Job shops that cut sheet and plate need one person to take a sheet from a stack and lay it on the cutting table, without waiting for a crane or a second pair of hands. They want a floor-standing jib with a vacuum lifting frame, guided by hand and run on compressed air alone. It works indoors at 5 to 40 °C, among oil, scale and grinding dust.

If the air supply fails, the sheet must stay held, a warning must sound before the grip gives out, and the operator must still be able to set the sheet down. One wrong hand movement must not drop it.

The maker is a lifting-equipment firm with machining, welding, cutting, forming and finishing shops. Foundries, forges, moulders, extruders and catalogue suppliers are within reach.

| Target or limit | Value |
|---|---|
| Rated sheet | 500 kg, flat steel |
| Sheet sizes | 1,000 × 2,000 to 1,500 × 3,000 mm |
| Reach from slewing axis | at least 2,800 mm |
| Slewing | at least 200° |
| Last sheet on pallet; table top | 200 mm; 850 mm above floor |
| Overall height | at most 3,700 mm |
| Mass, unloaded | at most 600 kg |
| Drop of the hook under the rated sheet | at most 30 mm |
| Hand force; handling speed | at most 150 N; up to 0.5 m/s |
| Lifting speed, rated sheet | at least 40 mm/s |
| Air supply | 0.6 to 0.8 MPa, at most 800 l/min free air |
| Vacuum grip (EN 13155) | twice the rated sheet when the warning sounds |
| Hold after supply failure | at least 5 min |
| Foundation | eight M20 studs, three a side on a 550 mm square, 20 kN each |
| Yearly volume | 120 |

# The design

**What the sheet does to the column**

The worst case is the full sheet at full reach. I set the hook's outer stop at 3,200 mm from the slewing axis, which leaves room beyond the 2,800 asked for. The sheet weighs 4.9 kN, and I allow 80 kg for everything that hangs with it. About the slewing axis that is 15.7 + 2.5 kNm, and the boom adds about 1.3, so 19.5 kNm in all.

The slewing axis stands 240 mm off the column's axis, so with the boom straight out the sheet alone bends the column with 4.9 × 3.44 = 17 kNm. Stiffness decides the section. A 220 × 10 square tube (5.9 × 10⁷ mm⁴) tilts 4 mrad over 2.9 m, which is 14 mm at the hook. A 180 × 10 tube would give 26 mm and leave almost nothing of the 30 mm for the boom. A 250 × 12.5 tube would add about 90 kg and break the mass limit. Stress is only about 53 MPa.

I stand the tube on its diagonal. The hinge plates are notched over one corner and welded along two faces, and those faces fall away on both sides of the hinge. With the boom square to the base plate the studs see about 12 kN each. With the boom over a corner, the opposite corner stud sees about 16.5 kN.

**A boom that doesn't sag**

The trolley runs in a bought cold-rolled track, 80 × 130 × 5, which keeps dirt off the wheels. Alone (4.2 × 10⁶ mm⁴) it would bend down 56 mm under the sheet. So I weld an 80 × 80 × 4 tube above it with three pairs of straps and tie the boom back with a stay pinned at radius 2,260. The column's 3,300 mm height gives the stay its slope. I estimate its pull at 27 kN: 110 MPa in the M20 threads (245 mm²) and 72 MPa in the 33.7 × 4 tube. A turnbuckle levels the boom. I estimate 25 mm of drop at the hook, column included, which is still to be measured.

**Slewing**

The boom bolts to a thick tube that turns on a fixed 50 mm pin between the two hinge plates. Two tapered roller bearings, 545 mm apart, each take 19.5 / 0.545 = 36 kN, against a static rating of 88 kN. From bearing centre to plate centre is at most 34 mm, so the pin bends at about 100 MPa; it is 42CrMo4. Shims under the pin's head set the end play with the boom in place. Rubber buffers end the swing at 230°. Each takes 100 J, and 580 kg at 0.5 m/s carries 73 J.

**Lifting by one cylinder**

A rope and a cylinder along the boom would save hanging length, but they add sheaves and a rope to inspect. I hang one cylinder from the trolley's hook and let it lift directly. Sheet and frame weigh 5.59 kN. A 125 mm bore less a 32 mm rod gives 11,468 mm², or 6.88 kN at 0.6 MPa. The next smaller standard bore, 100, gives 4.2 kN and fails.

The rod points up and the barrel sits in the frame. The lift valve then rides with the cylinder, and only the supply hose has to follow the stroke, coiled round the rod. In normal lifting the rod is in tension, so it can't buckle. Our lathe takes about 1 m of rod, so a screwed extension carries it on to the swivel and never enters the gland.

A sheet gripped 50 mm off centre loads the rod bush sideways. A long boss on the gland keeps bush and wear band 135 mm apart between centres at the lowest place, so that force is at most 4.9 × 50 / 135 = 1.8 kN. At a friction of 0.2 bush and band drag with 0.7 kN, which leaves 0.6 of the 1.3 kN of spare lift for the seals.

**Holding the sheet**

Four large cups would leave a 3 m sheet hanging from two rows. I use eight cups in four rows, on crossbars and slides that clamp by hand. The cups seal on 170 mm, so together they hold 16.7 kN at 92 kPa and 14.5 kN at the 80 kPa where the warning starts.

A stiff plate on a rigid frame would hang from a few cups, so each cup stem pulls through a 62 N/mm die spring. The springs give about 10 mm under the full sheet. A softer spring lets the cup rise 20 mm on landing, and a ball joint lets it tilt 12°.

The two spines are welded tight, and each is a 2.6 litre vacuum reserve for four cups, with its own ejector, check valve, gauge and whistle. The whistles draw on the cylinder's air, so they sound with the supply gone. Lowering only vents the cylinder, so it needs no supply either. Release needs a lever turned and then a shrouded button pressed. Both are dead while the lift pressure exceeds 0.1 MPa, which is about 50 kg of sheet.

**Making, hoses and assembly**

At 120 a year, plate is laser-cut, tube and bar are sawn, and round parts are turned. The cylinder's caps are machined from bar. Only the cup, at 960 a year, earns a mould. Bearings, track, seals, die springs, hook, valves and ejectors are bought.

A 10 mm hose runs from the regulator on the column through three sliding carriers in the track, round the rod and into the desk. Work lines are 8 mm or less.

The column is welded with a dummy pin through both hinge plates, then anchored. Kingpin, pin and shims follow, then boom and stay. Gliders and trolley enter from the track's open end before it is capped. The cylinder is tested on a bench, then bolted into the frame from below. Swivel and hook go on its rod, and the hook is pinned to the trolley. For service, the desk's floor comes off with four screws, and the hinge has two grease nipples.

**Check against the brief**

- Rated sheet: the lift is met for a centred sheet with 0.6 MPa in the cylinder, 6.88 kN against 5.59. When the supply itself is down at 0.6 MPa, regulator, hoses and drag may take only 0.11 MPa of that; their sum has to be worked out, the hose widened if it is more, and the lift tested.
- Vacuum grip: met by calculation. At the warning the eight cups hold 2.96 times the sheet, but the single cup sets their size. An inner cup takes an estimated 690 N of a stiff plate. With the cups 330 mm out from the spine, a grip 50 mm off centre raises that to 690 × 380 / 330 = 795 N. At 80 kPa each cup holds 1.82 kN, 2.3 times those 795 N. Cups that seal on 122 mm would hold only 1.5 times the sheet in all, and 1.35 times the 690 N. With 140 mm the total would reach twice the sheet, but one cup only 1.5 times the 795 N. One circuit alone holds 8.4 kN, 1.7 times the full sheet. The price of the wide cups is that the rows can't close up as far.
- Sheet sizes: met. The cups span 833 × 2,123 mm, and the outer rows slide in for a 2 m sheet.
- Reach 3,200 mm against 2,800 and slewing 230° against 200°: met.
- Heights: met for a level sheet. The lips travel from 150 to 950 mm. With boom drop, spring travel and a 32 mm plate, the underside still passes at about 880. A grip 50 mm off centre tilts the sheet by up to 50 / 1,700, which lowers one end of a 2 m sheet by 29 mm and leaves nothing to spare, so the boom must be set to rise when empty; at the pallet the lips have 50 mm in hand.
- Overall height: met, 3,312 mm over the pin's screws against 3,700.
- Mass: met by estimate, 533 kg, which leaves 67 kg for the whistles' tank and the dampers that I ask for below.
- Hook drop: estimated 25 mm, to be tested.
- Hand force: rolling drag is an estimated 1 to 2% of 5.7 kN, or 57 to 114 N. The boom's slope, about 25 mm in 3.2 m under load, adds 45 N, so the upper estimate misses the 150 N. The turnbuckle must be set to level the boom under the sheet, and the force tested.
- Handling speed: the slew buffers cover 0.5 m/s at full reach. Nearer the column the boom turns faster for the same speed; that and the trolley's buffers are to be tested.
- Lifting speed: planned at 50 mm/s, to be tested.
- Air: met by calculation. The lift takes 240 l/min and the ejectors 400, together 640 against 800.
- Five-minute hold: to be tested.
- Warning and guard against a wrong movement: missed below about 50 kg of sheet. Above that they are met, though how well the whistles sound just over that is to be tested. Below that, or with the frame on its lower stop and the cylinder vented, the cylinder's pressure is too low to feed the whistles or lock the release, which then relies on needing both lever and button. A 1,000 × 2,000 × 3 mm sheet, at 47 kg, falls in this gap. The whistles must have a small air tank of their own, filled through a check valve from the ejectors' air, so that they sound whatever the cylinder's pressure, for as long as it takes to set the sheet down, but soon stop once a sheet is let go; its size has to be worked out. The model that follows has neither this tank nor the dampers, and both hold up its release.
- Foundation: met at rest, 16.5 kN at the worst stud. A jolt that adds a fifth to the hanging load takes it to nearly 20. Stopping jolts have to be worked out; if they are larger, the outer stop must come in.
- Volume: met with these processes.
- Surroundings: NBR cups and seals suit oil and 5 to 40 °C; grip on scaly sheet and wear from dust are to be tested.

Some weak spots stay open. Slew and trolley have no brake, so levelling matters, and a friction brake must be added if they drift. The desk rides with the frame: at the last sheet on a pallet its top is only 560 mm above the floor, and a 1,500 mm sheet reaches 150 mm beyond it; the buyer has yet to say whether that stoop and reach will do. Nothing makes the operator turn the desk away from the column, so there must be room to stand between the column and the sheet's edge. That takes 147 mm from the column's axis to its corner, 500 mm for a body (ISO 13854) and 750 mm of sheet, 1,397 mm in all. The trolley's inner stop therefore holds the hook 1,520 mm from the slewing axis. Even with the boom pressed 7° into a slew buffer, the hook is then 1,408 mm from the column's axis. But a sheet hanging at its lowest, 2.5 m under the hook's pin, swings on by 0.5 × √(2.5 / 9.81) = 0.25 m when stopped from 0.5 m/s, so the stop must move out as far. A stop at 500 mm would let the sheet's edge run into the column. The price is that the frame parks further out. The corners of a 1,500 × 3,000 mm sheet are 1.7 m from its middle and can still reach the column, so everyone else must keep clear, behind a marked line still to be agreed with the buyer. If a sheet tears off in the air, the frame jumps by an estimated 400 mm at most, cushioned by a 3 mm breather; that also needs a test. Matched oil dampers on both sides of the cylinder must slow the jump, as a single one would bend the rod; their force has to be worked out, and they add mass.

design.py (build123d, millimetres) builds the pieces and their assembly, and ends with product, the parts list, where each made piece names the folder of its shop programs. Its other words: bodies: what moves as one, the first standing still; joins: how the copies of a body hold; joints: a tree, each at 0 in the pose drawn; holds_by: the pair that keeps a setting, or hand, or load; stops: copies that meet at the end of a range; couples: gears, screws, belts and cables; springs: their two ends; cables: drawn only; order: each copy with the way it comes from, and how far; show: about six seconds of the product at work; stands: false if it is held, hung or bolted down; mounted: what a wall, door or bench holds; carries: the load of its use; yearly: how many are made in a year; spec: the ratings, loads, sizes and flows of such a product; turn: leaves its place by turning; drives: what moves each axis; tools: tool points with their payload. Part 1 of 4:

FILE: design.py
"""Pneumatic jib vacuum plate loader, 500 kg: column, stayed boom, trolley, lift cylinder and eight-cup frame."""
from math import acos, atan2, cos, degrees, hypot, radians, sin, sqrt, tan

from build123d import *


# ------------------------------------------------------------------ column
BASE, BASE_T, BASE_R = 650, 25, 10
BASE_VENT = 40
ANCHOR_AT, ANCHOR_HOLE, ANCHOR_OUT = 275, 26, 50
HEIGHT, COLUMN, COLUMN_TURN = 3300, 220, 45  # the column stands on its diagonal
COLUMN_WALL, COLUMN_R = 10, 20
COLUMN_CAP, COLUMN_CAP_T = 206, 6
COLUMN_TOP = HEIGHT - COLUMN_CAP_T
FOOT_W, FOOT_H, FOOT_LAND, FOOT_T = 200, 490, 12, 16
FOOT_HOLE, FOOT_HOLE_AT = 90, (85, 125)
PIVOT_Y = -240
PIVOT_T, PIVOT_NOSE, PIVOT_GRIP, PIVOT_LAND = 20, 60, 105, 12
LOWER_PLATE_TOP = 2683
UPPER_PLATE_Z = COLUMN_TOP - PIVOT_T
KNEE_H, KNEE_T, KNEE_X, KNEE_LONG, KNEE_SLOPE = 200, 12, 38, 105, 30  # the gussets under the lower plate; length at half height
KNEE_ROOT_Y = KNEE_X - COLUMN / sqrt(2)
REGULATOR_Z, REGULATOR_OUT, REGULATOR_PORT_Z, REGULATOR_BODY = 1400, 40, -25, 50
BRACKET_W, BRACKET_OUT, BRACKET_H, BRACKET_T, BRACKET_R = 60, 68, 45, 3, 3
BRACKET_HOLES, BRACKET_HOLE_Z, REGULATOR_NECK = 36, 32, 36

# ------------------------------------------------------------------ slew joint
KINGPIN_D, KINGPIN_GAP, KINGPIN_TOP_GAP = 102, 3, 5
KINGPIN_BORE = 74
KINGPIN_Z = LOWER_PLATE_TOP + KINGPIN_GAP
SHIM, SHIM_T, SHIM_OUT = 24, 2, 3  # slotted shims under the pin head set the bearings' end play, with the boom in place
KINGPIN_L = UPPER_PLATE_Z - KINGPIN_TOP_GAP - KINGPIN_Z
TAPER_BORE, TAPER_D, TAPER_T, TAPER_CUP_W = 50, 80, 20, 15.5  # bearing 32010 X, ISO 355
COLLAR_D, COLLAR_H, COLLAR_BORE, LIP_SEAL_W = 60, 12, 50.1, 8
SEAT_D, SEAT_DEPTH = TAPER_D - 0.06, COLLAR_H + TAPER_T - KINGPIN_GAP  # the cups turn with the boom, so they are pressed in
PIN_TOP = COLUMN_TOP + SHIM_T
PIN_SLEEVE_D = 59.8  # passes through the top plate and carries the pin head's push to the upper cone
PIN_SLEEVE_L = PIN_TOP - KINGPIN_Z - KINGPIN_L + COLLAR_H - KINGPIN_GAP
NIPPLE_AT = 45
PIN_D, PIN_OUT = 49.95, 20
PIN_FOOT_D, PIN_FOOT_L, PIN_NOSE_D, PIN_NOSE_L = 49.75, 42, 40, 15  # the nose finds cones, collar and plate; the foot has play for the welds' draw
PIN_L = PIN_TOP - LOWER_PLATE_TOP + PIVOT_T + PIN_OUT
PIN_HEAD_D, PIN_HEAD_T, PIN_SCREW_R, HEAD_SCREW_R = 114, 10, 13, 42
PIN_TAP, PIN_DRILL = 20, 26
SLEW_RANGE = (-25, 205)  # to the rubber buffers, which may give 7 degrees more before the root flange nears the column
SLEW_STOP_R, SLEW_BUFFER_D, SLEW_BUFFER_L, SLEW_BUFFER_STUD = 180, 63, 50, 20
STOP_PAD_D, STOP_PAD_TAP, STOP_PAD_DRILL = 70, 24, 28
ROOT_W, ROOT_H, ROOT_T, ROOT_Z = 150, 250, 16, 2815
ROOT_BOLT_Y, ROOT_BOLT_PITCH, ROOT_ROWS = 57, 70, 4
RIB_W, RIB_DEPTH, RIB_T, RIB_LAND = 124, 45, 8, 8
EAR_R, EAR_OUT, EAR_T = 63, 74, 16
STAY_IN = (92, 3200)  # pin: radius from the pivot, height

# ------------------------------------------------------------------ boom
ROOT_R = KINGPIN_D / 2 + 2 * ROOT_T
TRACK_END, TRACK_Z, TRACK_W, TRACK_H = 3280, 2696, 80, 130
TRACK_T, TRACK_R, TRACK_SLOT = 5, 7.5, 18
TRACK_L = TRACK_END - ROOT_R
STRAP_W, STRAP_H, STRAP_T, STRAP_COUNT, BOOM_GAP = 100, 180, 6, 3, 25
TOP_TUBE, TOP_TUBE_END = 80, 2746
TOP_TUBE_WALL, TOP_TUBE_R, TOP_CAP_T = 4, 8, 4
TOP_TUBE_Z = TRACK_Z + TRACK_H + BOOM_GAP
STRAP_PITCH = (TOP_TUBE_END - ROOT_R - STRAP_W) / STRAP_COUNT
STOP_PAD_MITRE = COLUMN_TURN + SLEW_RANGE[0]
STOP_PAD_L = (-PIVOT_Y / sqrt(2) + SLEW_STOP_R * sin(radians(STOP_PAD_MITRE)) - COLUMN / 2) / cos(radians(STOP_PAD_MITRE)) - TOP_TUBE / 2 - SLEW_BUFFER_L
VENT_AT, VENT_D = 200, 6  # drains the top tube
LUG_L, LUG_T, LUG_PIN_H, LUG_R, LUG_LAND, LUG_GAP = 140, 8, 24, 23, 6, 24
LUG_PAD_L, LUG_PAD_W, LUG_PAD_T = 152, 64, 8  # spreads the stay's 27 kN to the top tube's side walls
STAY_OUT = (2260, TOP_TUBE_Z + TOP_TUBE + LUG_PAD_T + LUG_PIN_H)
STAY_L = hypot(STAY_OUT[0] - STAY_IN[0], STAY_OUT[1] - STAY_IN[1])
STAY_D, STAY_WALL, STAY_TUBE_AT = 33.7, 4, 430
STAY_THREAD, STAY_PIN, STAY_PIN_HOLE = 20, 18, 18.4  # 27 kN is 110 MPa in the 8.8 threads, which break at 203 kN
STAY_EYE_D, STAY_EYE_T, STAY_EYE_L, STAY_EYE_THREAD, STAY_EYE_NECK = 40, 22, 110, 46, 100  # DIN 444 B M20
STAY_TUBE_L = round(STAY_L - STAY_EYE_NECK - STAY_TUBE_AT)
STAY_TUBE_FROM = STAY_L - STAY_EYE_NECK - STAY_TUBE_L
PLUG_HEAD, PLUG_SPIGOT_D, PLUG_SPIGOT_L = 20, 25.2, 14
BUCKLE_AT, BUCKLE_L, BUCKLE_BOSS, BUCKLE_BOSS_D, BUCKLE_W = 140, 200, 34, 34, 52
FORK_L, FORK_W, FORK_GAP, FORK_DEPTH, STUD_AT, STUD_L = 210, 40, 17, 38, 265, 180
TRACK_CAP_T, TRACK_CAP_R, TRACK_CAP_EAR = 3, 3, 32

# ------------------------------------------------------------------ trolley, hook and swivel
REACH, TRAVEL = 3200, 1680  # the inner stop leaves 500 for the operator between the column and a 1,500 sheet
WHEEL_D, WHEEL_W, WHEEL_BASE, WHEEL_Y, WHEEL_SHOULDER, WHEEL_SHOULDER_D = 52, 16, 68, 12, 2, 30
BALL_BORE, BALL_D, BALL_W, BALL_INNER_D = 15, 35, 11, 21.4  # bearing 6202-2RS
WHEEL_SEAT, WHEEL_CLIP_D, WHEEL_CLIP_W = BALL_D - 0.02, 37, 1.6  # N7 for the turning ring; groove to DIN 472
AXLE_Z = TRACK_Z + TRACK_T + WHEEL_D / 2
AXLE_D, AXLE_L, AXLE_GROOVE_D, AXLE_GROOVE_W = 14.98, 58, 14.3, 1.1  # grooves to DIN 471
AXLE_GROOVE_AT = WHEEL_Y + WHEEL_SHOULDER + BALL_W
TROLLEY_T, TROLLEY_HALF, TROLLEY_NOSE, TROLLEY_R = 10, 58, 14, 6
TOWER_HALF, TOWER_H, TOWER_FOOT, TROLLEY_HIP = 47, 92, 30, -36
WHEEL_SPACER_D, WHEEL_SPACER_BORE = 20, 15.2
AXLE_SHIM_D, AXLE_SHIM_T = 21, 0.5  # DIN 988, chosen at assembly to suit the plate's rolled thickness
WHEEL_SPACER_L = WHEEL_Y + WHEEL_SHOULDER - TROLLEY_T / 2 - AXLE_SHIM_T
GUIDE_PLUG_X, GUIDE_PLUG_HOLE, GUIDE_PLUG_D, GUIDE_PLUG_L = 40, 10, 10.1, 4.5
GUIDE_HEAD_D, GUIDE_HEAD_H = 14, 3.3  # the heads keep the plate in the middle of the slot, and the lips keep the plugs in
HOOK_PIN_Z, HOOK_PIN_HOLE, HOOK_EDGE = 2668, 10.2, 16
BUFFER_Z, BUFFER_D, BUFFER_L, STOP_TUBE_D, STOP_TUBE_WALL = 2780, 30, 50, 16, 2.5
STOP_TUBE_L = TRACK_W - 2 * TRACK_T - 0.4  # sawn to suit each batch of track, so that its bolt doesn't pinch the slot
BUFFER_AT = (REACH + TOWER_HALF + BUFFER_D / 2, REACH - TRAVEL - TOWER_HALF - BUFFER_D / 2)
GLIDER_AT, GLIDER_PARKED = (1990, 1155, 860), (1017, 682, 551)
GLIDER_L, GLIDER_HEAD, GLIDER_HEAD_H, GLIDER_BODY, GLIDER_DROP, GLIDER_PLAY = 30, 54, 10, 26, 24, 1
GLIDER_EYE, GLIDER_MOUTH = 10, 8
HOOK_DROP, HOOK_BOWL, HOOK_BAR, CLEVIS, CLEVIS_GAP = 58.5, 23, 20, 26, 11
EYE_RING, EYE_BAR, EYE_H, EYE_SHANK = 24.5, 14, 31, 50  # eye as DIN 580 M16, long shank
EYE_Z = HOOK_PIN_Z - HOOK_DROP - HOOK_BOWL + (HOOK_BAR + EYE_BAR) / 2 - EYE_RING - EYE_H
SWIVEL_D, SWIVEL_H, SWIVEL_FOOT_D, SWIVEL_TAPER, SWIVEL_GAP, RING_HEAD_H = 50, 64, 38, 20, 0.5, 8
SWIVEL_ROOM, SWIVEL_THREAD, SWIVEL_RING_H, SWIVEL_RING_BORE, RING_SET_BELOW = 31, 39, 12, 16.5, 7
SWIVEL_FLOOR, THRUST_H = 19, 9  # bearing 51103
CASTLE_H, CASTLE_D, CASTLE_SLOT, CASTLE_SLOT_Z, CASTLE_PIN, CASTLE_PIN_Z = 19, 22, 4.5, 13, 4, 15  # DIN 935 M16, pinned through the eye bolt
SWIVEL_Z = EYE_Z - SWIVEL_GAP - RING_HEAD_H - SWIVEL_H
THRUST_Z = SWIVEL_Z + SWIVEL_H - SWIVEL_RING_H - THRUST_H

# ------------------------------------------------------------------ lift cylinder (bore, rod, ports and tie-rod square as ISO 15552)
BORE, BARREL_D, STROKE, LIFT_UP = 125, 133, 800, 105  # the stroke is all that this barrel holds, and takes the cups from a pallet at 150 to 950
ROD_D, ROD_L = 32, 980  # as long as the lathe takes; an extension that never enters the gland carries it on
ROD_THREAD, ROD_THREAD_L, ROD_TAP, ROD_DRILL, ROD_SET_BELOW = 20, 28, 33, 39, 16
TOMMY_D, TOMMY_BELOW = 8, 52  # cross holes hold the rod, its extension and the swivel while they are screwed together
CAP, CAP_R, GLAND_T, END_CAP_T, TIE_AT = 140, 15, 40, 45, 55
SPIGOT_D, SPIGOT_L, CAP_GROOVE_D, CAP_GROOVE = 124.8, 12, 119.6, (-8.5, -3.8)
CUSHION_BORE, CUSHION_D, CUSHION_L, CUSHION_GROOVE_D, CUSHION_GROOVE = 44, 42, 18, 50, (-9, -4)
GLAND_ROOM, END_CAP_ROOM, PORT_Z, PORT_DRILL, PORT_TAP = 28, 38, 17, 19, 16
NEEDLE_TAP, NEEDLE_DRILL, BLEED_D, BLEED_AT = 14, 25, 4, 50
RELIEF_AT, RELIEF_DRILL, RELIEF_PASSAGE = -50, 14, 5
ALARM_AT, G18_TAP = 32, 9  # this port meets the bleed
BOSS_D, BOSS_TOP, ROD_HOLE = 48, 120, 32.6  # the long boss keeps bush and wear band 135 apart at the lowest place
BUSH_SEAT, BUSH_D, BUSH_BORE, BUSH_L, BUSH_Z, BUSH_WAY = 38, 38.05, 32.1, 26, 76, 39
SEAL_GROOVE_D, ROD_SEAL_GROOVE, WIPER_GROOVE = 40, (105, 111.5), (114, 118)
PISTON_D, PISTON_H, PISTON_BORE, PISTON_SEAL_D, BAND_D, PISTON_GROOVE_W = 124.4, 43, 18, 110, 122, 9
PISTON_GROOVES = ((4, BAND_D), (17, PISTON_SEAL_D), (30, PISTON_SEAL_D))
PISTON_RECESS_D, PISTON_RECESS = 23.4, 1.5
STUB_D, STUB_L, STUB_TAP, STUB_DRILL = 17.95, 15, 28, 34
SEAL_LEAD = (1.2, 3.3)  # the 20 degree cones that seals slide over
BARREL_Z = 1005
BARREL_L = STROKE + PISTON_H + 2 * SPIGOT_L
GLAND_Z = BARREL_Z + BARREL_L
PISTON_Z = BARREL_Z + SPIGOT_L + LIFT_UP
ROD_Z = PISTON_Z + PISTON_H + CUSHION_L
EXTENSION_L = SWIVEL_Z - ROD_Z - ROD_L
TIE_D, TIE_OUT, TIE_THREADS = 12, 17, (85, 30)
TIE_L = END_CAP_T + BARREL_L + GLAND_T + 2 * TIE_OUT
MOUNT_T, MOUNT_HOLE, MOUNT_R = 12, 134, 10
COIL_R, COIL_PITCH, COIL_TURNS = 32, 11, 16.25
BREATHER_JET = 3  # holds a steady rise under 110 mm/s; if a sheet is lost the frame still jumps, onto the air that it traps under the piston

# ------------------------------------------------------------------ cup frame
HUB_BOX, HUB_BOX_WALL, HUB_BOX_R, HUB_BOX_H = 160, 6, 12, 148
HUB_BOX_Z = BARREL_Z + MOUNT_T
SEAT_L, SEAT_W, SEAT_T, SEAT_SCREW_X = 136, 36, 12, 50
SEAT_Y = (HUB_BOX + SEAT_W) / 2
BROW_W = 30  # a bar over each gusset takes its 15 kN pull to the corners of the box
SPINE, SPINE_WALL, SPINE_R, SPINE_END = 60, 4, 8, 1060
TUBE_CAP_T, END_SCREW, END_SCREW_TAP, END_SCREW_DRILL = 12, 6, 12, 15  # a screw's head under each cap keeps the sleeves and slides on
SPINE_Z = HUB_BOX_Z + SEAT_T + SPINE / 2
EJECTOR_Y, OUTLET_Y = 215, (290, 340)
SPINE_GUSSET_L, SPINE_GUSSET_H, SPINE_GUSSET_T, SPINE_GUSSET_LAND = 130, HUB_BOX_H - 2 * SEAT_T - SPINE, 8, 8
SLEEVE, SLEEVE_L, SLIDE, SLIDE_L, SLEEVE_WALL, SLEEVE_R = 70, 80, 50, 55, 4, 8
SLEEVE_Z = SPINE_Z + (SLEEVE - SPINE) / 2 - SLEEVE_WALL
BAR, BAR_WALL, BAR_R, BAR_L = 40, 3, 6, 730
BAR_Z = SLEEVE_Z - (SLEEVE + BAR) / 2
SLIDE_PLAY = (SLIDE - BAR) / 2 - SLEEVE_WALL
GUIDE, GUIDE_H = 30, 60
GUIDE_BORE, GUIDE_POCKET_D, GUIDE_POCKET = 12, 25, 23.5  # the pocket is the hole for a die spring ISO 10243
GUIDE_TOP = BAR_Z - SLIDE_PLAY + SLIDE / 2
CUP_X, CUP_Y = 330, (-975, -455, 455, 975)
BAR_Y = [y - (GUIDE + SLIDE) / 2 + SLIDE_PLAY for y in CUP_Y]
CUP_D, CUP_H, CUP_TOP_D, CUP_Z = 173, 22, 136, 845
CUP_ROOF, CUP_LIP, CUP_LIP_H, CUP_SQUEEZE, CUP_DISC_D, CUP_DISC_T = 5, 1.5, 1.5, 0.6, 126, 5
CUP_HEX, CUP_HUB_H, CUP_HUB_BODY, CUP_PORT_Z = 36, 39, 27, 16
CUP_HUB_Z = CUP_Z + CUP_H - CUP_SQUEEZE
CUP_SPIGOT_D, CUP_SPIGOT_L = 16, CUP_ROOF - CUP_SQUEEZE  # the disc seats on it, which sets the rubber's squeeze
CUP_HOLE = CUP_SPIGOT_D - 0.5
CUP_RIB, CUP_RIB_Z, CUP_NOTCH = (67, 72), 5, 2  # the sheet is drawn onto this rib, clear of the screw
CUP_THREAD, CUP_TAP, CUP_DRILL, SOCKET_D = 30, 15, 24, 24.2
NUT_SKIRT, NUT_TOP, NUT_HOLE, NUT_CONE = 10, 9, 20.5, (3.2, 6.4)
BALL_Z = CUP_HUB_Z + CUP_HUB_H
STEM_BALL, STEM_D, STEM_COLLAR_D, STEM_COLLAR_Z, STEM_STOP_D, STEM_NECK_D = 24, 16, 19, 14, 14, 11.9
STEM_THREAD, STEM_THREAD_L, STEM_RELIEF_D = 10, 17, 7.7
STEM_UP, STEM_DOWN = 20, 14  # against the landing spring, and against the load spring that shares the sheet among the cups
STEM_L = GUIDE_TOP + STEM_DOWN - BALL_Z
SPRING_D, SPRING_WIRE, SPRING_L, SPRING_FREE, SPRING_COILS = 18, 1.6, 46, 62, 8
LOAD_SPRING_D, LOAD_SPRING_BORE, LOAD_SPRING_L = 24.4, 13, GUIDE_POCKET + STEM_DOWN  # 38 free, 62 N/mm
SOCKET_DEPTH = STEM_BALL / 2 / sin(radians(59)) - SOCKET_D / 2 / tan(radians(59))
KNOB_D, KNOB_STUD = 36, 16

# ------------------------------------------------------------------ arm and control desk
ARM, ARM_WALL, ARM_R, ARM_Z = 60, 3, 6, 1130
ARM_SLOT, ARM_SLOT_TOP, ARM_SLOT_UNDER = (80, 42), 150, 190  # hose ways
DESK_X, DESK_L, DESK_W, DESK_Z, DESK_H, DESK_FLAT, DESK_SLOPE = 430, 170, 240, 1075, 130, 30, 30
DESK_BACK_T, DESK_SIDE_T, DESK_T, DESK_R = 4, 3, 2, 2
HANDLE_D, HANDLE_WALL, HANDLE_R, HANDLE_SPAN, HANDLE_OUT, HANDLE_X, HANDLE_Z = 25, 2.5, 40, 120, 80, 82, 42
DESK_FRONT_H = DESK_H - (DESK_L - DESK_FLAT) * tan(radians(DESK_SLOPE))
FLOOR_FLANGE, FLOOR_GAP, FLOOR_PLAY, FLOOR_SCREW_X, FLOOR_SCREW_Z, CLINCH_HOLE = 24, 1, 0.2, (25, 145), 15, 6.4
VALVE_Y, VALVE_BODY, VALVE_DEPTH, VALVE_NECK, VALVE_PORT_Y, LEVER_L = 82, 56, 46, 34, 12, 62
GAUGE_AT, GAUGE_D, BUTTON_AT, BUTTON_NECK, BUTTON_H, BUTTON_SHROUD = (28, 25), 40, (-55, 21), 22, 13, 15
MANIFOLD_W, MANIFOLD_H, MANIFOLD_ENDS, MANIFOLD_Z, MANIFOLD_PORT_Z = 25, 30, (-106, 28), 4, 11  # on the hood's front wall, so that the floor is only a cover
MANIFOLD_SCREW_Y, MANIFOLD_SCREW_Z, MANIFOLD_TAP, MANIFOLD_DRILL, GALLERY_D, GALLERY_L = 20, 24, 13, 16, 10.5, 122
TEE_Z, TEE_TUBES, TEE_SCREW_Y, TEE_SCREW_Z = (1077, 1052, 1027), (6, 8, 6), 12, 12  # blow-off, drive air, alarm

# ------------------------------------------------------------------ standards
G18, G14, G12 = (9.73, 0.907), (13.16, 1.337), (20.96, 1.814)  # ISO 228 pipe threads: diameter, pitch
PITCH = {3: 0.5, 4: 0.7, 5: 0.8, 6: 1, 8: 1.25, 10: 1.5, 12: 1.75, 16: 2, 20: 2.5}
CLEAR = {4: 4.5, 5: 5.5, 6: 6.6, 10: 11, 12: 13.5}
ACROSS_FLATS = {10: 16, 12: 18, 16: 24, 20: 30}
BOLT_HEAD = {10: 6.4, 12: 7.5}
NUT_H = {10: 8.4, 12: 10.8, 20: 18}
SOCKET_HEAD = {3: (5.5, 2.5), 4: (7, 3), 6: (10, 5), 12: (18, 10)}
WASHER = {10: (10.5, 20, 2), 12: (13, 24, 2.5), 18: (18.1, 30, 4), 20: (21, 37, 3)}  # ISO 7089; 18 is ISO 8738
WIDE_WASHER = (10.5, 30, 2.5)  # ISO 7093
CLEVIS_PINS = {10: (35, 18, 4, 3.2, 4.5), 18: (55, 28, 5, 5, 7)}  # ISO 2341 B: length, head and its height, cross hole and its distance from the end
WELD_SOCKET = {G18: (14, 8), G14: (18.5, 11)}  # DIN 2986 half sockets: outside, length
WELD_NUT_FLATS, WELD_NUT_H, WELD_NUT_PILOT = 14, 6.5, 10.5  # DIN 929 M8
FINE, RELIEF, EDGE, CENTRE = 1.5, 3, 0.5, 3  # fine pitch, width of a thread's relief, usual lead-in, depth of a centre hole
X, Y, Z = Vector(1, 0, 0), Vector(0, 1, 0), Vector(0, 0, 1)
ON_BASE = (Align.CENTER, Align.CENTER, Align.MIN)
CUT = Mode.SUBTRACT


# ================================================================== features
def facing(at, z, x=None):
    return Location(Plane(origin=at, z_dir=z, x_dir=x))


def round_bar(d, z0, z1, mode=Mode.ADD):
    with Locations((0, 0, z0)):
        Cylinder(d / 2, z1 - z0, align=ON_BASE, mode=mode)


def bore(d, z0, z1):
    round_bar(d, z0, z1, CUT)


def taper(d0, d1, z0, z1, mode=Mode.ADD):
    with Locations((0, 0, z0)):
        Cone(d0 / 2, d1 / 2, z1 - z0, align=ON_BASE, mode=mode)


def block(x, y, z0, z1, mode=Mode.ADD):
    with Locations((0, 0, z0)):
        Box(x, y, z1 - z0, align=ON_BASE, mode=mode)


def drilled(d, depth):
    """A blind hole into -z that ends in the drill's point."""
    bore(d, -depth, 0)
    taper(0, d, -depth - d / 2 / tan(radians(59)), -depth, CUT)


def tapped(d, pitch, tap_depth, drill_depth):
    drilled(round(d - pitch, 1), drill_depth)
    bore(d, -tap_depth, 0)


def centre_hole(depth):
    """The 60 degree seat of the lathe's centre, into -z."""
    taper(0, 2 * depth * tan(radians(30)), -depth, 0, CUT)


def rims(part, d, *heights):
    """The circular edges of that diameter at those heights."""
    circles = part.edges().filter_by(GeomType.CIRCLE)
    return [e for e in circles if abs(2 * e.radius - d) < 0.01 and any(abs(e.arc_center.Z - z) < 0.01 for z in heights)]


def half_section(points):
    with BuildSketch(Plane.XZ) as section:
        with BuildLine():
            Polyline(*points, close=True)
        make_face()
    return section.sketch


def outline(points):
    with BuildSketch() as face:
        with BuildLine():
            Polyline(*points, close=True)
        make_face()
    return face.sketch


def square_tube(side, wall, r):
    with BuildSketch() as section:
        RectangleRounded(side, side, r)
        RectangleRounded(side - 2 * wall, side - 2 * wall, r - wall, mode=CUT)
    return section.sketch


def hexagon(flats, z=0):
    with BuildSketch(Plane.XY.offset(z)) as section:
        RegularPolygon(flats / 2, 6, major_radius=False)
    return section.sketch


def bent_section(corners, t, r, plane):
    """Sheet t thick to the left of the line through the corners, which is its outside; inside bend radius r."""
    points = [Vector(*c) for c in corners]
    normals = [Z.cross(b - a).normalized() for a, b in zip(points, points[1:])]
    inside = [p + (m + n) * (t / (1 + m.dot(n))) for p, m, n in zip(points, [normals[0], *normals], [*normals, normals[-1]])]
    with BuildSketch(plane) as section:
        with BuildLine():
            FilletPolyline(*points, radius=r + t)
            FilletPolyline(*inside, radius=r)
            Line(points[0], inside[0])
            Line(points[-1], inside[-1])
        make_face()
    return section.sketch


def tangent(point, r, side):
    """Where a line from the point touches a circle about the origin."""
    angle = atan2(point[1], point[0]) + side * acos(r / hypot(*point))
    return r * cos(angle), r * sin(angle)


def both_sides(points):
    return [*points, *[(-x, y) for x, y in reversed(points)]]


# ================================================================== column
ANCHORS = [(x * ANCHOR_AT, y * ANCHOR_AT) for x in (-1, 0, 1) for y in (-1, 0, 1) if x or y]
HEAD_ANGLES = (90, 210, 330)
HEAD_SCREWS = [(HEAD_SCREW_R * cos(radians(a)), HEAD_SCREW_R * sin(radians(a))) for a in HEAD_ANGLES]
PIN_SCREWS = [(-PIN_SCREW_R, 0), (PIN_SCREW_R, 0)]


def make_base_plate():
    with BuildPart() as plate:
        with BuildSketch():
            RectangleRounded(BASE, BASE, BASE_R)
            Circle(BASE_VENT / 2, mode=CUT)
            with Locations(*ANCHORS):
                Circle(ANCHOR_HOLE / 2, mode=CUT)
        extrude(amount=BASE_T)
    return plate.part


BRACKET_TAPS = [(-COLUMN / 2, s * BRACKET_HOLES / 2, REGULATOR_Z + BRACKET_HOLE_Z - BASE_T) for s in (-1, 1)]


def make_column():
    with BuildPart() as column:
        extrude(square_tube(COLUMN, COLUMN_WALL, COLUMN_R), amount=COLUMN_TOP - BASE_T)
        with Locations(*[facing(at, -X) for at in BRACKET_TAPS]):
            bore(6, -COLUMN_WALL, 0)
    return column.part


def make_column_cap():
    with BuildPart() as cap:
        with BuildSketch():
            RectangleRounded(COLUMN_CAP, COLUMN_CAP, COLUMN_R - (COLUMN - COLUMN_CAP) / 2)
        extrude(amount=COLUMN_CAP_T)
    return cap.part


def make_foot_gusset():
    with BuildPart() as gusset:
        with BuildSketch():
            add(outline([(0, 0), (FOOT_W, 0), (FOOT_W, FOOT_LAND), (FOOT_LAND, FOOT_H), (0, FOOT_H)]))
            with Locations(FOOT_HOLE_AT):
                Circle(FOOT_HOLE / 2, mode=CUT)
        extrude(amount=FOOT_T)
    return gusset.part


def make_hinge_plate(hole, screw_hole):
    """A nose about the pivot, notched to sit over the column's corner. Each plate is bored by itself, held by its three screw holes, and both are welded on with a dummy pin through them."""
    heel = (PIVOT_GRIP, -PIVOT_Y - COLUMN / sqrt(2) + PIVOT_GRIP)
    land = (heel[0] + PIVOT_LAND / sqrt(2), heel[1] - PIVOT_LAND / sqrt(2))
    with BuildPart() as plate:
        with BuildSketch():
            add(outline(both_sides([tangent(land, PIVOT_NOSE, -1), land, heel])))
            Circle(PIVOT_NOSE)
            with Locations((0, -PIVOT_Y)):
                RectangleRounded(COLUMN, COLUMN, COLUMN_R, rotation=COLUMN_TURN, mode=CUT)
            Circle(hole / 2, mode=CUT)
            with Locations(*HEAD_SCREWS):
                Circle(screw_hole / 2, mode=CUT)
        extrude(amount=PIVOT_T)
        chamfer(rims(plate, hole, PIVOT_T), 2 * EDGE)
    return plate.part


def make_pivot_plate():
    return make_hinge_plate(TAPER_BORE, CLEAR[10])


def make_top_plate():
    return make_hinge_plate(COLLAR_D, 10)


def make_stop_pad():
    """Round bar, mitred to stand on the column's face and look squarely at the boom."""
    mitre = radians(STOP_PAD_MITRE)
    with BuildPart() as pad:
        round_bar(STOP_PAD_D, -2 * STOP_PAD_L, 0)
        split(bisect_by=Plane(origin=(0, 0, -STOP_PAD_L), z_dir=(sin(mitre), 0, cos(mitre))))
        tapped(10, PITCH[10], STOP_PAD_TAP, STOP_PAD_DRILL)
    return pad.part


def make_knee(side):
    """Flat bar, bevelled at its root to lie on the column's slanting face."""
    lean = KNEE_H / 2 * tan(radians(KNEE_SLOPE))
    with BuildPart() as knee:
        with BuildSketch(Plane.YZ):
            add(outline([(KNEE_T, -KNEE_H / 2), (KNEE_T, KNEE_H / 2), (-KNEE_LONG - lean, KNEE_H / 2), (-KNEE_LONG + lean, -KNEE_H / 2)]))
        extrude(amount=KNEE_T / 2, both=True)
        split(bisect_by=Plane(origin=(0, 0, 0), z_dir=(side, -1, 0)))
    return knee.part


def make_left_knee():
    return make_knee(-1)


def make_right_knee():
    return make_knee(1)


BRACKET_SECTION = [(0, BRACKET_H), (0, 0), (BRACKET_OUT, 0)]


def make_regulator_bracket():
    with BuildPart() as bracket:
        extrude(bent_section(BRACKET_SECTION, BRACKET_T, BRACKET_R, Plane.XZ), amount=BRACKET_W / 2, both=True)
        with Locations((REGULATOR_OUT, 0, 0)):
            bore(REGULATOR_NECK + 0.5, 0, BRACKET_T)
        with Locations(*[facing((0, s * BRACKET_HOLES / 2, BRACKET_HOLE_Z), X) for s in (-1, 1)]):
            bore(CLEAR[6], 0, BRACKET_T)
    return bracket.part


# ================================================================== slew joint
def make_pivot_pin():
    with BuildPart() as pin:
        taper(PIN_NOSE_D, PIN_FOOT_D, 0, PIN_NOSE_L)
        round_bar(PIN_FOOT_D, PIN_NOSE_L, PIN_FOOT_L)
        taper(PIN_FOOT_D, PIN_D, PIN_FOOT_L, PIN_FOOT_L + RELIEF)
        round_bar(PIN_D, PIN_FOOT_L + RELIEF, PIN_L)
        chamfer(rims(pin, PIN_D, PIN_L), 2 * EDGE)
        with Locations(*[(x, y, PIN_L) for x, y in PIN_SCREWS]):
            tapped(10, PITCH[10], PIN_TAP, PIN_DRILL)
    return pin.part


def make_pin_head():
    with BuildPart() as head:
        with BuildSketch():
            Circle(PIN_HEAD_D / 2)
            with Locations(*HEAD_SCREWS, *PIN_SCREWS):
                Circle(CLEAR[10] / 2, mode=CUT)
        extrude(amount=PIN_HEAD_T)
    return head.part


def make_pin_collar(d, length):
    with BuildPart() as collar:
        round_bar(d, 0, length)
        bore(COLLAR_BORE, 0, length)
        chamfer(collar.edges().filter_by(GeomType.CIRCLE), EDGE)
    return collar.part


def make_seal_collar():
    return make_pin_collar(COLLAR_D, COLLAR_H)


def make_pin_sleeve():
    return make_pin_collar(PIN_SLEEVE_D, PIN_SLEEVE_L)


NIPPLES = [(KINGPIN_D / 2, 0, z) for z in (NIPPLE_AT, KINGPIN_L - NIPPLE_AT)]


def make_kingpin():
    with BuildPart() as tube:
        round_bar(KINGPIN_D, 0, KINGPIN_L)
        bore(KINGPIN_BORE, 0, KINGPIN_L)
        bore(SEAT_D, 0, SEAT_DEPTH)
        bore(SEAT_D, KINGPIN_L - SEAT_DEPTH, KINGPIN_L)
        chamfer(rims(tube, SEAT_D, 0, KINGPIN_L), 2 * EDGE)
        with Locations(*[facing(at, X) for at in NIPPLES]):
            bore(6, -KINGPIN_D / 4, 0)
    return tube.part


ROOT_BOLTS = [(y * ROOT_BOLT_Y, (k - (ROOT_ROWS - 1) / 2) * ROOT_BOLT_PITCH) for k in range(ROOT_ROWS) for y in (-1, 1)]
RIB_Z = [(k - ROOT_ROWS / 2) * ROOT_BOLT_PITCH for k in range(1, ROOT_ROWS)]


def make_root_flange():
    with BuildPart() as flange:
        with BuildSketch():
            RectangleRounded(ROOT_W, ROOT_H, 5)
            with Locations(*ROOT_BOLTS):
                Circle(CLEAR[12] / 2, mode=CUT)
        extrude(amount=ROOT_T)
    return flange.part


def make_kingpin_rib():
    """One of the wedges between the kingpin and the back of its flange."""
    r = KINGPIN_D / 2
    with BuildPart() as rib:
        with BuildSketch():
            add(outline([(r / 2, r), (r / 2, r - RIB_DEPTH), (r + RIB_LAND / 2, r - RIB_DEPTH), (RIB_W / 2, r - RIB_LAND), (RIB_W / 2, r)]))
            Circle(r, mode=CUT)
        extrude(amount=RIB_T)
    return rib.part


def make_stay_ear():
    with BuildPart() as ear:
        with BuildSketch():
            with BuildLine():
                Polyline((EAR_OUT - EAR_R, EAR_R), (0, EAR_R), (0, -EAR_R), (EAR_OUT - EAR_R, -EAR_R))
                ThreePointArc((EAR_OUT - EAR_R, -EAR_R), (EAR_OUT, 0), (EAR_OUT - EAR_R, EAR_R))
            make_face()
            with Locations((STAY_IN[0] - KINGPIN_D / 2, 0)):
                Circle(STAY_PIN_HOLE / 2, mode=CUT)
        extrude(amount=EAR_T)
    return ear.part


# ================================================================== boom
def make_boom_strap():
    with BuildPart() as strap:
        with BuildSketch():
            RectangleRounded(STRAP_W, STRAP_H, 3)
        extrude(amount=STRAP_T)
    return strap.part


def make_top_tube():
    with BuildPart() as tube:
        extrude(square_tube(TOP_TUBE, TOP_TUBE_WALL, TOP_TUBE_R), amount=TOP_TUBE_END - ROOT_R)
        with Locations(facing((0, -TOP_TUBE / 2, VENT_AT), -Y)):
            bore(VENT_D, -TOP_TUBE_WALL, 0)
    return tube.part


def make_top_tube_cap():
    with BuildPart() as cap:
        with BuildSketch():
            RectangleRounded(TOP_TUBE, TOP_TUBE, TOP_TUBE_R)
        extrude(amount=TOP_CAP_T)
    return cap.part


def make_stay_lug():
    land = (LUG_L / 2, LUG_LAND - LUG_PIN_H)
    with BuildPart() as lug:
        with BuildSketch():
            add(outline(both_sides([(LUG_L / 2, -LUG_PIN_H), land, tangent(land, LUG_R, 1)])))
            Circle(LUG_R)
            Circle(STAY_PIN_HOLE / 2, mode=CUT)
        extrude(amount=LUG_T)
    return lug.part


def make_stay_tube():
    with BuildPart() as tube:
        round_bar(STAY_D, 0, STAY_TUBE_L)
        bore(STAY_D - 2 * STAY_WALL, 0, STAY_TUBE_L)
    return tube.part


def make_stay_plug():
    with BuildPart() as plug:
        round_bar(STAY_D, -PLUG_HEAD, 0)
        round_bar(PLUG_SPIGOT_D, 0, PLUG_SPIGOT_L)
        chamfer(rims(plug, PLUG_SPIGOT_D, PLUG_SPIGOT_L) + rims(plug, STAY_D, -PLUG_HEAD), 2 * EDGE)
        bore(STAY_THREAD, -PLUG_HEAD, PLUG_SPIGOT_L)
    return plug.part


def make_lug_pad():
    with BuildPart() as pad:
        with BuildSketch():
            RectangleRounded(LUG_PAD_L, LUG_PAD_W, 5)
        extrude(amount=LUG_PAD_T)
    return pad.part


TRACK_CAP_HALF = TRACK_W / 2 + TRACK_CAP_T + 0.2
TRACK_CAP_SECTION = [(TRACK_CAP_EAR + TRACK_CAP_T, TRACK_CAP_HALF), (0, TRACK_CAP_HALF), (0, -TRACK_CAP_HALF), (TRACK_CAP_EAR + TRACK_CAP_T, -TRACK_CAP_HALF)]
TRACK_CAP_X = TRACK_END + TRACK_CAP_T + TRACK_CAP_R
TRACK_CAP_HOLE = (TRACK_CAP_X - BUFFER_AT[0], BUFFER_Z - TRACK_Z)


def make_track_cap():
    with BuildPart() as cap:
        extrude(bent_section(TRACK_CAP_SECTION, TRACK_CAP_T, TRACK_CAP_R, Plane.XY), amount=TRACK_H, dir=Z)
        with Locations(facing((TRACK_CAP_HOLE[0], 0, TRACK_CAP_HOLE[1]), Y)):
            bore(CLEAR[10], -TRACK_W, TRACK_W)
    return cap.part


def make_stop_tube():
    with BuildPart() as tube:
        round_bar(STOP_TUBE_D, -STOP_TUBE_L / 2, STOP_TUBE_L / 2)
        bore(STOP_TUBE_D - 2 * STOP_TUBE_WALL, -TRACK_W, TRACK_W)
    return tube.part


# ================================================================== trolley and swivel
AXLES = [(-WHEEL_BASE / 2, 0), (WHEEL_BASE / 2, 0)]
GUIDE_PLUGS = [(s * GUIDE_PLUG_X, TRACK_Z + TRACK_T / 2 - AXLE_Z) for s in (-1, 1)]


def make_trolley_plate():
    nose = HOOK_PIN_Z - AXLE_Z - HOOK_EDGE
    with BuildPart() as plate:
        with BuildSketch() as flat:
            add(outline(both_sides([(TROLLEY_NOSE, nose), (TROLLEY_HALF, TROLLEY_HIP), (TROLLEY_HALF, TOWER_FOOT / 2), (TOWER_HALF, TOWER_FOOT), (TOWER_HALF, TOWER_H)])))
            fillet(flat.vertices(), TROLLEY_R)
            with Locations(*AXLES):
                Circle(BALL_BORE / 2, mode=CUT)
            with Locations(*GUIDE_PLUGS):
                Circle(GUIDE_PLUG_HOLE / 2, mode=CUT)
            with Locations((0, HOOK_PIN_Z - AXLE_Z)):
                Circle(HOOK_PIN_HOLE / 2, mode=CUT)
        extrude(amount=TROLLEY_T)
    return plate.part


def make_axle():
    with BuildPart() as axle:
        round_bar(AXLE_D, -AXLE_L / 2, AXLE_L / 2)
        chamfer(axle.edges().filter_by(GeomType.CIRCLE), EDGE)
        for z in (AXLE_GROOVE_AT, -AXLE_GROOVE_AT - AXLE_GROOVE_W):
            bore(AXLE_D + 1, z, z + AXLE_GROOVE_W)
            round_bar(AXLE_GROOVE_D, z, z + AXLE_GROOVE_W)
        with Locations((0, 0, AXLE_L / 2)):
            centre_hole(CENTRE)
    return axle.part


def make_guide_plug():
    with BuildPart() as plug:
        round_bar(GUIDE_PLUG_D, -GUIDE_PLUG_L, 0)
        round_bar(GUIDE_HEAD_D, 0, GUIDE_HEAD_H)
        chamfer(rims(plug, GUIDE_PLUG_D, -GUIDE_PLUG_L) + rims(plug, GUIDE_HEAD_D, GUIDE_HEAD_H), EDGE)
    return plug.part


def make_wheel_spacer():
    with BuildPart() as spacer:
        round_bar(WHEEL_SPACER_D, 0, WHEEL_SPACER_L)
        bore(WHEEL_SPACER_BORE, 0, WHEEL_SPACER_L)
    return spacer.part


def make_wheel():
    with BuildPart() as wheel:
        round_bar(WHEEL_D, 0, WHEEL_W)
        bore(WHEEL_SHOULDER_D, 0, WHEEL_W)
        bore(WHEEL_SEAT, WHEEL_SHOULDER, WHEEL_W)
        bore(WHEEL_CLIP_D, WHEEL_SHOULDER + BALL_W, WHEEL_SHOULDER + BALL_W + WHEEL_CLIP_W)
        chamfer(rims(wheel, WHEEL_D, 0, WHEEL_W), 2 * EDGE)
        chamfer(rims(wheel, WHEEL_SEAT, WHEEL_W), 0.3)
    return wheel.part


def make_hose_glider():
    """Slides on the track's lips; the hose is pressed in sideways through the mouth, and swells tight in the eye."""
    neck, top = TRACK_SLOT / 2 - GLIDER_PLAY, TRACK_T + GLIDER_HEAD_H
    with BuildPart() as glider:
        with BuildSketch(Plane.YZ):
            add(outline(both_sides([(GLIDER_BODY / 2, -GLIDER_DROP), (GLIDER_BODY / 2, -GLIDER_PLAY), (neck, -GLIDER_PLAY), (neck, TRACK_T), (GLIDER_HEAD / 2, TRACK_T), (GLIDER_HEAD / 2, top)])))
            with Locations((0, -GLIDER_DROP)):
                Circle(GLIDER_BODY / 2)
                Circle(GLIDER_EYE / 2, mode=CUT)
        extrude(amount=GLIDER_L / 2, both=True)
        chamfer([e for e in glider.edges().filter_by(GeomType.CIRCLE) if e.radius < GLIDER_BODY / 4], 4)
        with Locations(facing((0, 0, -GLIDER_DROP), Y, X)):
            block(GLIDER_L, GLIDER_MOUTH, 0, GLIDER_BODY, CUT)
    return glider.part


def rod_stud():
    """What screws into a rod's end, with its relief, below z = 0."""
    taper(ROD_THREAD - 3.4, ROD_THREAD, -ROD_THREAD_L, 1.7 - ROD_THREAD_L)
    round_bar(ROD_THREAD, 1.7 - ROD_THREAD_L, -2 * RELIEF)
    round_bar(ROD_THREAD - 3.6, -2 * RELIEF, 0)


def rod_socket(top):
    """A rod's tapped end, with the set screw's hole and the cross hole."""
    with Locations((0, 0, top)):
        tapped(ROD_THREAD, PITCH[ROD_THREAD], ROD_TAP, ROD_DRILL)
    with Locations(facing((0, 0, top - TOMMY_BELOW), Y)):
        bore(TOMMY_D, -ROD_D, ROD_D)
    with Locations(facing((0, 0, top - ROD_SET_BELOW), Y)):
        bore(5, 0, ROD_D)


def make_swivel_body():
    floor = SWIVEL_H - SWIVEL_RING_H - RELIEF
    with BuildPart() as body:
        rod_stud()
        taper(SWIVEL_FOOT_D, SWIVEL_D, 0, SWIVEL_TAPER)
        round_bar(SWIVEL_D, SWIVEL_TAPER, SWIVEL_H)
        chamfer(rims(body, SWIVEL_D, SWIVEL_H), EDGE)
        bore(SWIVEL_ROOM, SWIVEL_FLOOR, SWIVEL_H)
        bore(SWIVEL_THREAD, floor, SWIVEL_H)
        bore(SWIVEL_THREAD + 0.5, floor, floor + RELIEF)
        with Locations(facing((0, 0, SWIVEL_FLOOR / 2), Y)):
            bore(TOMMY_D, -SWIVEL_D, SWIVEL_D)
        with Locations(facing((0, 0, SWIVEL_H - RING_SET_BELOW), Y)):
            bore(5, 0, SWIVEL_D)
    return body.part


def make_swivel_ring():
    """Hangs on the thrust bearing and carries the body; a hook spanner tightens it by its head, and a set screw locks it."""
    with BuildPart() as ring:
        round_bar(SWIVEL_THREAD, -SWIVEL_RING_H, -RELIEF)
        round_bar(SWIVEL_THREAD - 2.2, -RELIEF, 0)
        round_bar(SWIVEL_D, 0, RING_HEAD_H)
        chamfer(rims(ring, SWIVEL_THREAD, -SWIVEL_RING_H) + rims(ring, SWIVEL_D, RING_HEAD_H), 2 * EDGE)
        bore(SWIVEL_RING_BORE, -SWIVEL_RING_H, RING_HEAD_H)
        with Locations(*[facing((0, s * SWIVEL_D / 2, RING_HEAD_H / 2), s * Y) for s in (-1, 1)]):
            drilled(4, 5)
    return ring.part


# ================================================================== lift cylinder
TIES = [(x * TIE_AT, y * TIE_AT) for x in (-1, 1) for y in (-1, 1)]
SEAT_SCREWS = [(x * SEAT_SCREW_X, y * SEAT_Y) for x in (-1, 1) for y in (-1, 1)]
RELIEF_PORT, ALARM_PORT = Pos(RELIEF_AT, 0, GLAND_T), facing((ALARM_AT, -CAP / 2, PORT_Z), -Y, -Z)


def make_piston_rod():
    with BuildPart() as rod:
        round_bar(STUB_D, -STUB_L, 0)
        round_bar(ROD_D, 0, ROD_L - SEAL_LEAD[1])
        taper(ROD_D, ROD_D - 2 * SEAL_LEAD[0], ROD_L - SEAL_LEAD[1], ROD_L)
        chamfer(rims(rod, STUB_D, -STUB_L) + rims(rod, ROD_D, 0), 2 * EDGE)
        with Locations(facing((0, 0, -STUB_L), -Z)):
            tapped(12, PITCH[12], STUB_TAP, STUB_DRILL)
        rod_socket(ROD_L)
    return rod.part


def make_rod_extension():
    with BuildPart() as rod:
        rod_stud()
        round_bar(ROD_D, 0, EXTENSION_L)
        chamfer(rims(rod, ROD_D, 0, EXTENSION_L), 2 * EDGE)
        rod_socket(EXTENSION_L)
    return rod.part


def make_piston():
    top = PISTON_H + CUSHION_L
    with BuildPart() as piston:
        round_bar(PISTON_D, 0, PISTON_H)
        for z, d in PISTON_GROOVES:
            bore(BORE, z, z + PISTON_GROOVE_W)
            round_bar(d, z, z + PISTON_GROOVE_W)
        round_bar(CUSHION_D, -CUSHION_L, top)
        chamfer(rims(piston, CUSHION_D, -CUSHION_L, top), 2)
        chamfer(rims(piston, PISTON_D, 0, PISTON_H), 2 * EDGE)
        bore(CLEAR[12], -CUSHION_L, top)
        bore(PISTON_BORE, top - STUB_L - 1, top)
        bore(PISTON_RECESS_D, top - PISTON_RECESS, top)
    return piston.part


def make_barrel():
    with BuildPart() as barrel:
        round_bar(BARREL_D, 0, BARREL_L)
        bore(BORE, 0, BARREL_L)
        with Locations(Pos(0, 0, 0), facing((0, 0, BARREL_L), -Z)):
            taper(BORE + 2 * SEAL_LEAD[0], BORE, 0, SEAL_LEAD[1], CUT)
    return barrel.part


def make_cylinder_cap(thickness, room):
    """What both caps share: spigot with its O-ring groove, cushion bore and seal groove, G1/2 port, cushion screw and its bleed."""
    with BuildPart() as cap:
        with BuildSketch():
            RectangleRounded(CAP, CAP, CAP_R)
            with Locations(*TIES):
                Circle(CLEAR[12] / 2, mode=CUT)
        extrude(amount=thickness)
        round_bar(SPIGOT_D, -SPIGOT_L, 0)
        chamfer(rims(cap, SPIGOT_D, -SPIGOT_L), 2 * EDGE)
        bore(BORE, *CAP_GROOVE)
        round_bar(CAP_GROOVE_D, *CAP_GROOVE)
        bore(CUSHION_BORE, -SPIGOT_L, room)
        bore(CUSHION_GROOVE_D, *CUSHION_GROOVE)
        chamfer(rims(cap, CUSHION_BORE, -SPIGOT_L), EDGE)
        with Locations(facing((0, -CAP / 2, PORT_Z), -Y)):
            bore(PORT_DRILL, -CAP / 2, 0)
            bore(G12[0], -PORT_TAP, 0)
        with Locations(facing((CAP / 2, 0, PORT_Z), X)):
            tapped(8, PITCH[8], NEEDLE_TAP, NEEDLE_DRILL)
            bore(BLEED_D, -CAP / 2, 0)
        with Locations((BLEED_AT, 0, 0)):
            bore(BLEED_D, -SPIGOT_L, PORT_Z)
    return cap.part


def make_gland():
    with BuildPart() as gland:
        add(make_cylinder_cap(GLAND_T, GLAND_ROOM))
        round_bar(BOSS_D, GLAND_T, BOSS_TOP)
        chamfer(rims(gland, BOSS_D, BOSS_TOP), 2 * EDGE)
        bore(ROD_HOLE, GLAND_ROOM, BOSS_TOP)
        bore(BUSH_WAY, GLAND_ROOM, BUSH_Z - 2 * EDGE)
        taper(BUSH_WAY, BUSH_SEAT, BUSH_Z - 2 * EDGE, BUSH_Z, CUT)
        bore(BUSH_SEAT, BUSH_Z, BUSH_Z + BUSH_L)
        bore(SEAL_GROOVE_D, *ROD_SEAL_GROOVE)
        bore(SEAL_GROOVE_D, *WIPER_GROOVE)
        with Locations(RELIEF_PORT):
            tapped(*G18, G18_TAP, RELIEF_DRILL)
            bore(RELIEF_PASSAGE, -GLAND_T - SPIGOT_L, 0)
        with Locations(ALARM_PORT):
            tapped(*G18, G18_TAP, CAP / 2 + BLEED_D)
    return gland.part


def make_end_cap():
    return make_cylinder_cap(END_CAP_T, END_CAP_ROOM)


def make_rod_bush():
    with BuildPart() as bush:
        round_bar(BUSH_D, 0, BUSH_L)
        bore(BUSH_BORE, 0, BUSH_L)
        chamfer(bush.edges().filter_by(GeomType.CIRCLE), EDGE)
    return bush.part


def make_tie_rod():
    with BuildPart() as rod:
        round_bar(TIE_D, 0, TIE_L)
        chamfer(rod.edges().filter_by(GeomType.CIRCLE), 2 * EDGE)
    return rod.part


def make_cylinder_flange():
    with BuildPart() as flange:
        with BuildSketch():
            RectangleRounded(HUB_BOX, HUB_BOX + 2 * SEAT_W, MOUNT_R)
            Circle(MOUNT_HOLE / 2, mode=CUT)
            with Locations(*TIES):
                Circle(TIE_D / 2, mode=CUT)
            with Locations(*SEAT_SCREWS):
                Circle(CLEAR[12] / 2, mode=CUT)
        extrude(amount=MOUNT_T)
    return flange.part

# ================================================================== cup frame
TEE_TAPS = [(HUB_BOX / 2, s * TEE_SCREW_Y, z + TEE_SCREW_Z - HUB_BOX_Z) for z in TEE_Z for s in (-1, 1)]


def make_centre_box():
    with BuildPart() as box:
        extrude(square_tube(HUB_BOX, HUB_BOX_WALL, HUB_BOX_R), amount=HUB_BOX_H)
        with Locations(*[facing(at, X) for at in TEE_TAPS]):
            bore(4, -HUB_BOX_WALL, 0)
    return box.part


def make_seat_bar():
    with BuildPart() as bar:
        with BuildSketch():
            Rectangle(SEAT_L, SEAT_W)
            with GridLocations(2 * SEAT_SCREW_X, 0, 2, 1):
                Circle(12 / 2, mode=CUT)
        extrude(amount=SEAT_T)
    return bar.part


def make_brow_bar():
    with BuildPart() as bar:
        with BuildSketch():
            add(outline(both_sides([(SEAT_L / 2, 0), (SEAT_L / 2, BROW_W / 2), (SPINE / 2, BROW_W)])))
        extrude(amount=SEAT_T)
    return bar.part


SPINE_PORTS = [((0, -SPINE / 2, EJECTOR_Y - HUB_BOX / 2), -Y, G14), *[((s * SPINE / 2, 0, y - HUB_BOX / 2), s * X, G18) for y in OUTLET_Y for s in (-1, 1)]]


def make_spine():
    """Welded tight at both ends, each half of the spine is the vacuum reserve of its four cups."""
    with BuildPart() as spine:
        extrude(square_tube(SPINE, SPINE_WALL, SPINE_R), amount=SPINE_END - HUB_BOX / 2)
        for at, way, thread in SPINE_PORTS:
            with Locations(facing(at, way)):
                bore(round(thread[0] - 2), -SPINE_WALL, 0)
    return spine.part


def end_screw_seat(side):
    return facing((0, -side / 2, TUBE_CAP_T / 2), -Y)


def make_tube_cap(side, r):
    with BuildPart() as cap:
        with BuildSketch():
            RectangleRounded(side, side, r)
        extrude(amount=TUBE_CAP_T)
        with Locations(end_screw_seat(side)):
            tapped(END_SCREW, PITCH[END_SCREW], END_SCREW_TAP, END_SCREW_DRILL)
    return cap.part


def make_spine_cap():
    return make_tube_cap(SPINE, SPINE_R)


def make_crossbar_cap():
    return make_tube_cap(BAR, BAR_R)


def make_spine_gusset():
    with BuildPart() as gusset:
        extrude(outline([(0, 0), (SPINE_GUSSET_L, 0), (SPINE_GUSSET_L, SPINE_GUSSET_LAND), (BROW_W, SPINE_GUSSET_H), (0, SPINE_GUSSET_H)]), amount=SPINE_GUSSET_T, dir=Z)
    return gusset.part


def make_crossbar():
    with BuildPart() as bar:
        extrude(square_tube(BAR, BAR_WALL, BAR_R), amount=BAR_L / 2, both=True)
    return bar.part


def make_clamp_sleeve(side, length):
    with BuildPart() as sleeve:
        extrude(square_tube(side, SLEEVE_WALL, SLEEVE_R), amount=length / 2, both=True)
        with Locations(facing((0, side / 2, 0), Y)):
            bore(WELD_NUT_PILOT, -SLEEVE_WALL, 0)
    return sleeve.part


def make_crossbar_sleeve():
    return make_clamp_sleeve(SLEEVE, SLEEVE_L)


def make_cup_slide():
    return make_clamp_sleeve(SLIDE, SLIDE_L)


def make_stem_guide():
    with BuildPart() as guide:
        block(GUIDE, GUIDE, -GUIDE_H, 0)
        bore(GUIDE_BORE, -GUIDE_H, 0)
        bore(GUIDE_POCKET_D, -GUIDE_POCKET, 0)
        chamfer(rims(guide, GUIDE_POCKET_D, 0), EDGE)
    return guide.part


STEM_SEAT = GUIDE_TOP - GUIDE_H - SPRING_L - BALL_Z
STEM_STOP = GUIDE_TOP - GUIDE_H - STEM_UP - BALL_Z


def make_cup_stem():
    with BuildPart() as stem:
        Sphere(STEM_BALL / 2)
        round_bar(STEM_D, 0, STEM_COLLAR_Z)
        round_bar(STEM_COLLAR_D, STEM_COLLAR_Z, STEM_SEAT)
        round_bar(STEM_STOP_D, STEM_SEAT, STEM_STOP)
        round_bar(STEM_NECK_D, STEM_STOP, STEM_L)
        round_bar(STEM_RELIEF_D, STEM_L, STEM_L + RELIEF)
        round_bar(STEM_THREAD, STEM_L + RELIEF, STEM_L + STEM_THREAD_L)
        chamfer(rims(stem, STEM_THREAD, STEM_L + STEM_THREAD_L), 2 * EDGE)
        chamfer(rims(stem, STEM_COLLAR_D, STEM_SEAT) + rims(stem, STEM_NECK_D, STEM_L), 0.3)
        with Locations((0, 0, STEM_L + STEM_THREAD_L)):
            centre_hole(CENTRE)
    return stem.part


def make_stem_spring():
    with BuildPart() as spring:
        round_bar(SPRING_D, 0, SPRING_L)
        bore(SPRING_D - 2 * SPRING_WIRE, 0, SPRING_L)
    return spring.part


def make_cup_hub():
    with BuildPart() as hub:
        extrude(hexagon(CUP_HEX), amount=CUP_HUB_BODY)
        round_bar(CUP_THREAD - 2.2, CUP_HUB_BODY, CUP_HUB_BODY + RELIEF)
        round_bar(CUP_THREAD, CUP_HUB_BODY + RELIEF, CUP_HUB_H)
        chamfer(rims(hub, CUP_THREAD, CUP_HUB_H), 2 * EDGE)
        with Locations((0, 0, CUP_HUB_H)):
            drilled(SOCKET_D, SOCKET_DEPTH)
        round_bar(CUP_SPIGOT_D, -CUP_SPIGOT_L, 0)
        with Locations(facing((0, 0, -CUP_SPIGOT_L), -Z)):
            tapped(10, 1, CUP_TAP, CUP_DRILL)
        with Locations(facing((0, CUP_HEX / 2, CUP_PORT_Z), Y)):
            tapped(*G18, G18_TAP, CUP_HEX / 2 - 3)
    return hub.part


def make_ball_nut():
    with BuildPart() as nut:
        extrude(hexagon(CUP_HEX, -NUT_SKIRT), amount=NUT_SKIRT + NUT_TOP)
        taper(CUP_HEX + 2 * (NUT_SKIRT + NUT_TOP) - 4, CUP_HEX - 4, -NUT_SKIRT, NUT_TOP, Mode.INTERSECT)
        bore(CUP_THREAD, -NUT_SKIRT, 0)
        bore(CUP_THREAD + 0.5, -RELIEF, 0)
        bore(SOCKET_D, 0, NUT_CONE[0])
        taper(SOCKET_D, NUT_HOLE, *NUT_CONE, CUT)
        bore(NUT_HOLE, 0, NUT_TOP)
    return nut.part


CUP_OUTSIDE = [(CUP_D / 2, 0), (CUP_D / 2, CUP_LIP_H), (CUP_TOP_D / 2, CUP_H), (CUP_HOLE / 2, CUP_H)]
CUP_INSIDE = [(CUP_HOLE / 2, CUP_H - CUP_ROOF), (CUP_DISC_D / 2 + 2, CUP_H - CUP_ROOF), (CUP_RIB[0], CUP_RIB_Z), (CUP_RIB[1], CUP_RIB_Z), (CUP_RIB[1] + 1, CUP_RIB_Z + 2 * CUP_NOTCH), (CUP_D / 2 - CUP_LIP, 0)]


def make_suction_cup():
    with BuildPart() as cup:
        revolve(half_section(CUP_OUTSIDE + CUP_INSIDE), Axis.Z)
        fillet(rims(cup, CUP_TOP_D, CUP_H), CUP_ROOF)
        fillet(rims(cup, CUP_DISC_D + 4, CUP_H - CUP_ROOF), 1.5)
        fillet(rims(cup, 2 * CUP_RIB[1] + 2, CUP_RIB_Z + 2 * CUP_NOTCH), 1)
        with PolarLocations(sum(CUP_RIB) / 2, 6):
            taper(9, 8, CUP_RIB_Z, CUP_RIB_Z + CUP_NOTCH, CUT)
    return cup.part


def make_cup_disc():
    with BuildPart() as disc:
        round_bar(CUP_DISC_D, 0, CUP_DISC_T)
        bore(CLEAR[10], 0, CUP_DISC_T)
    return disc.part
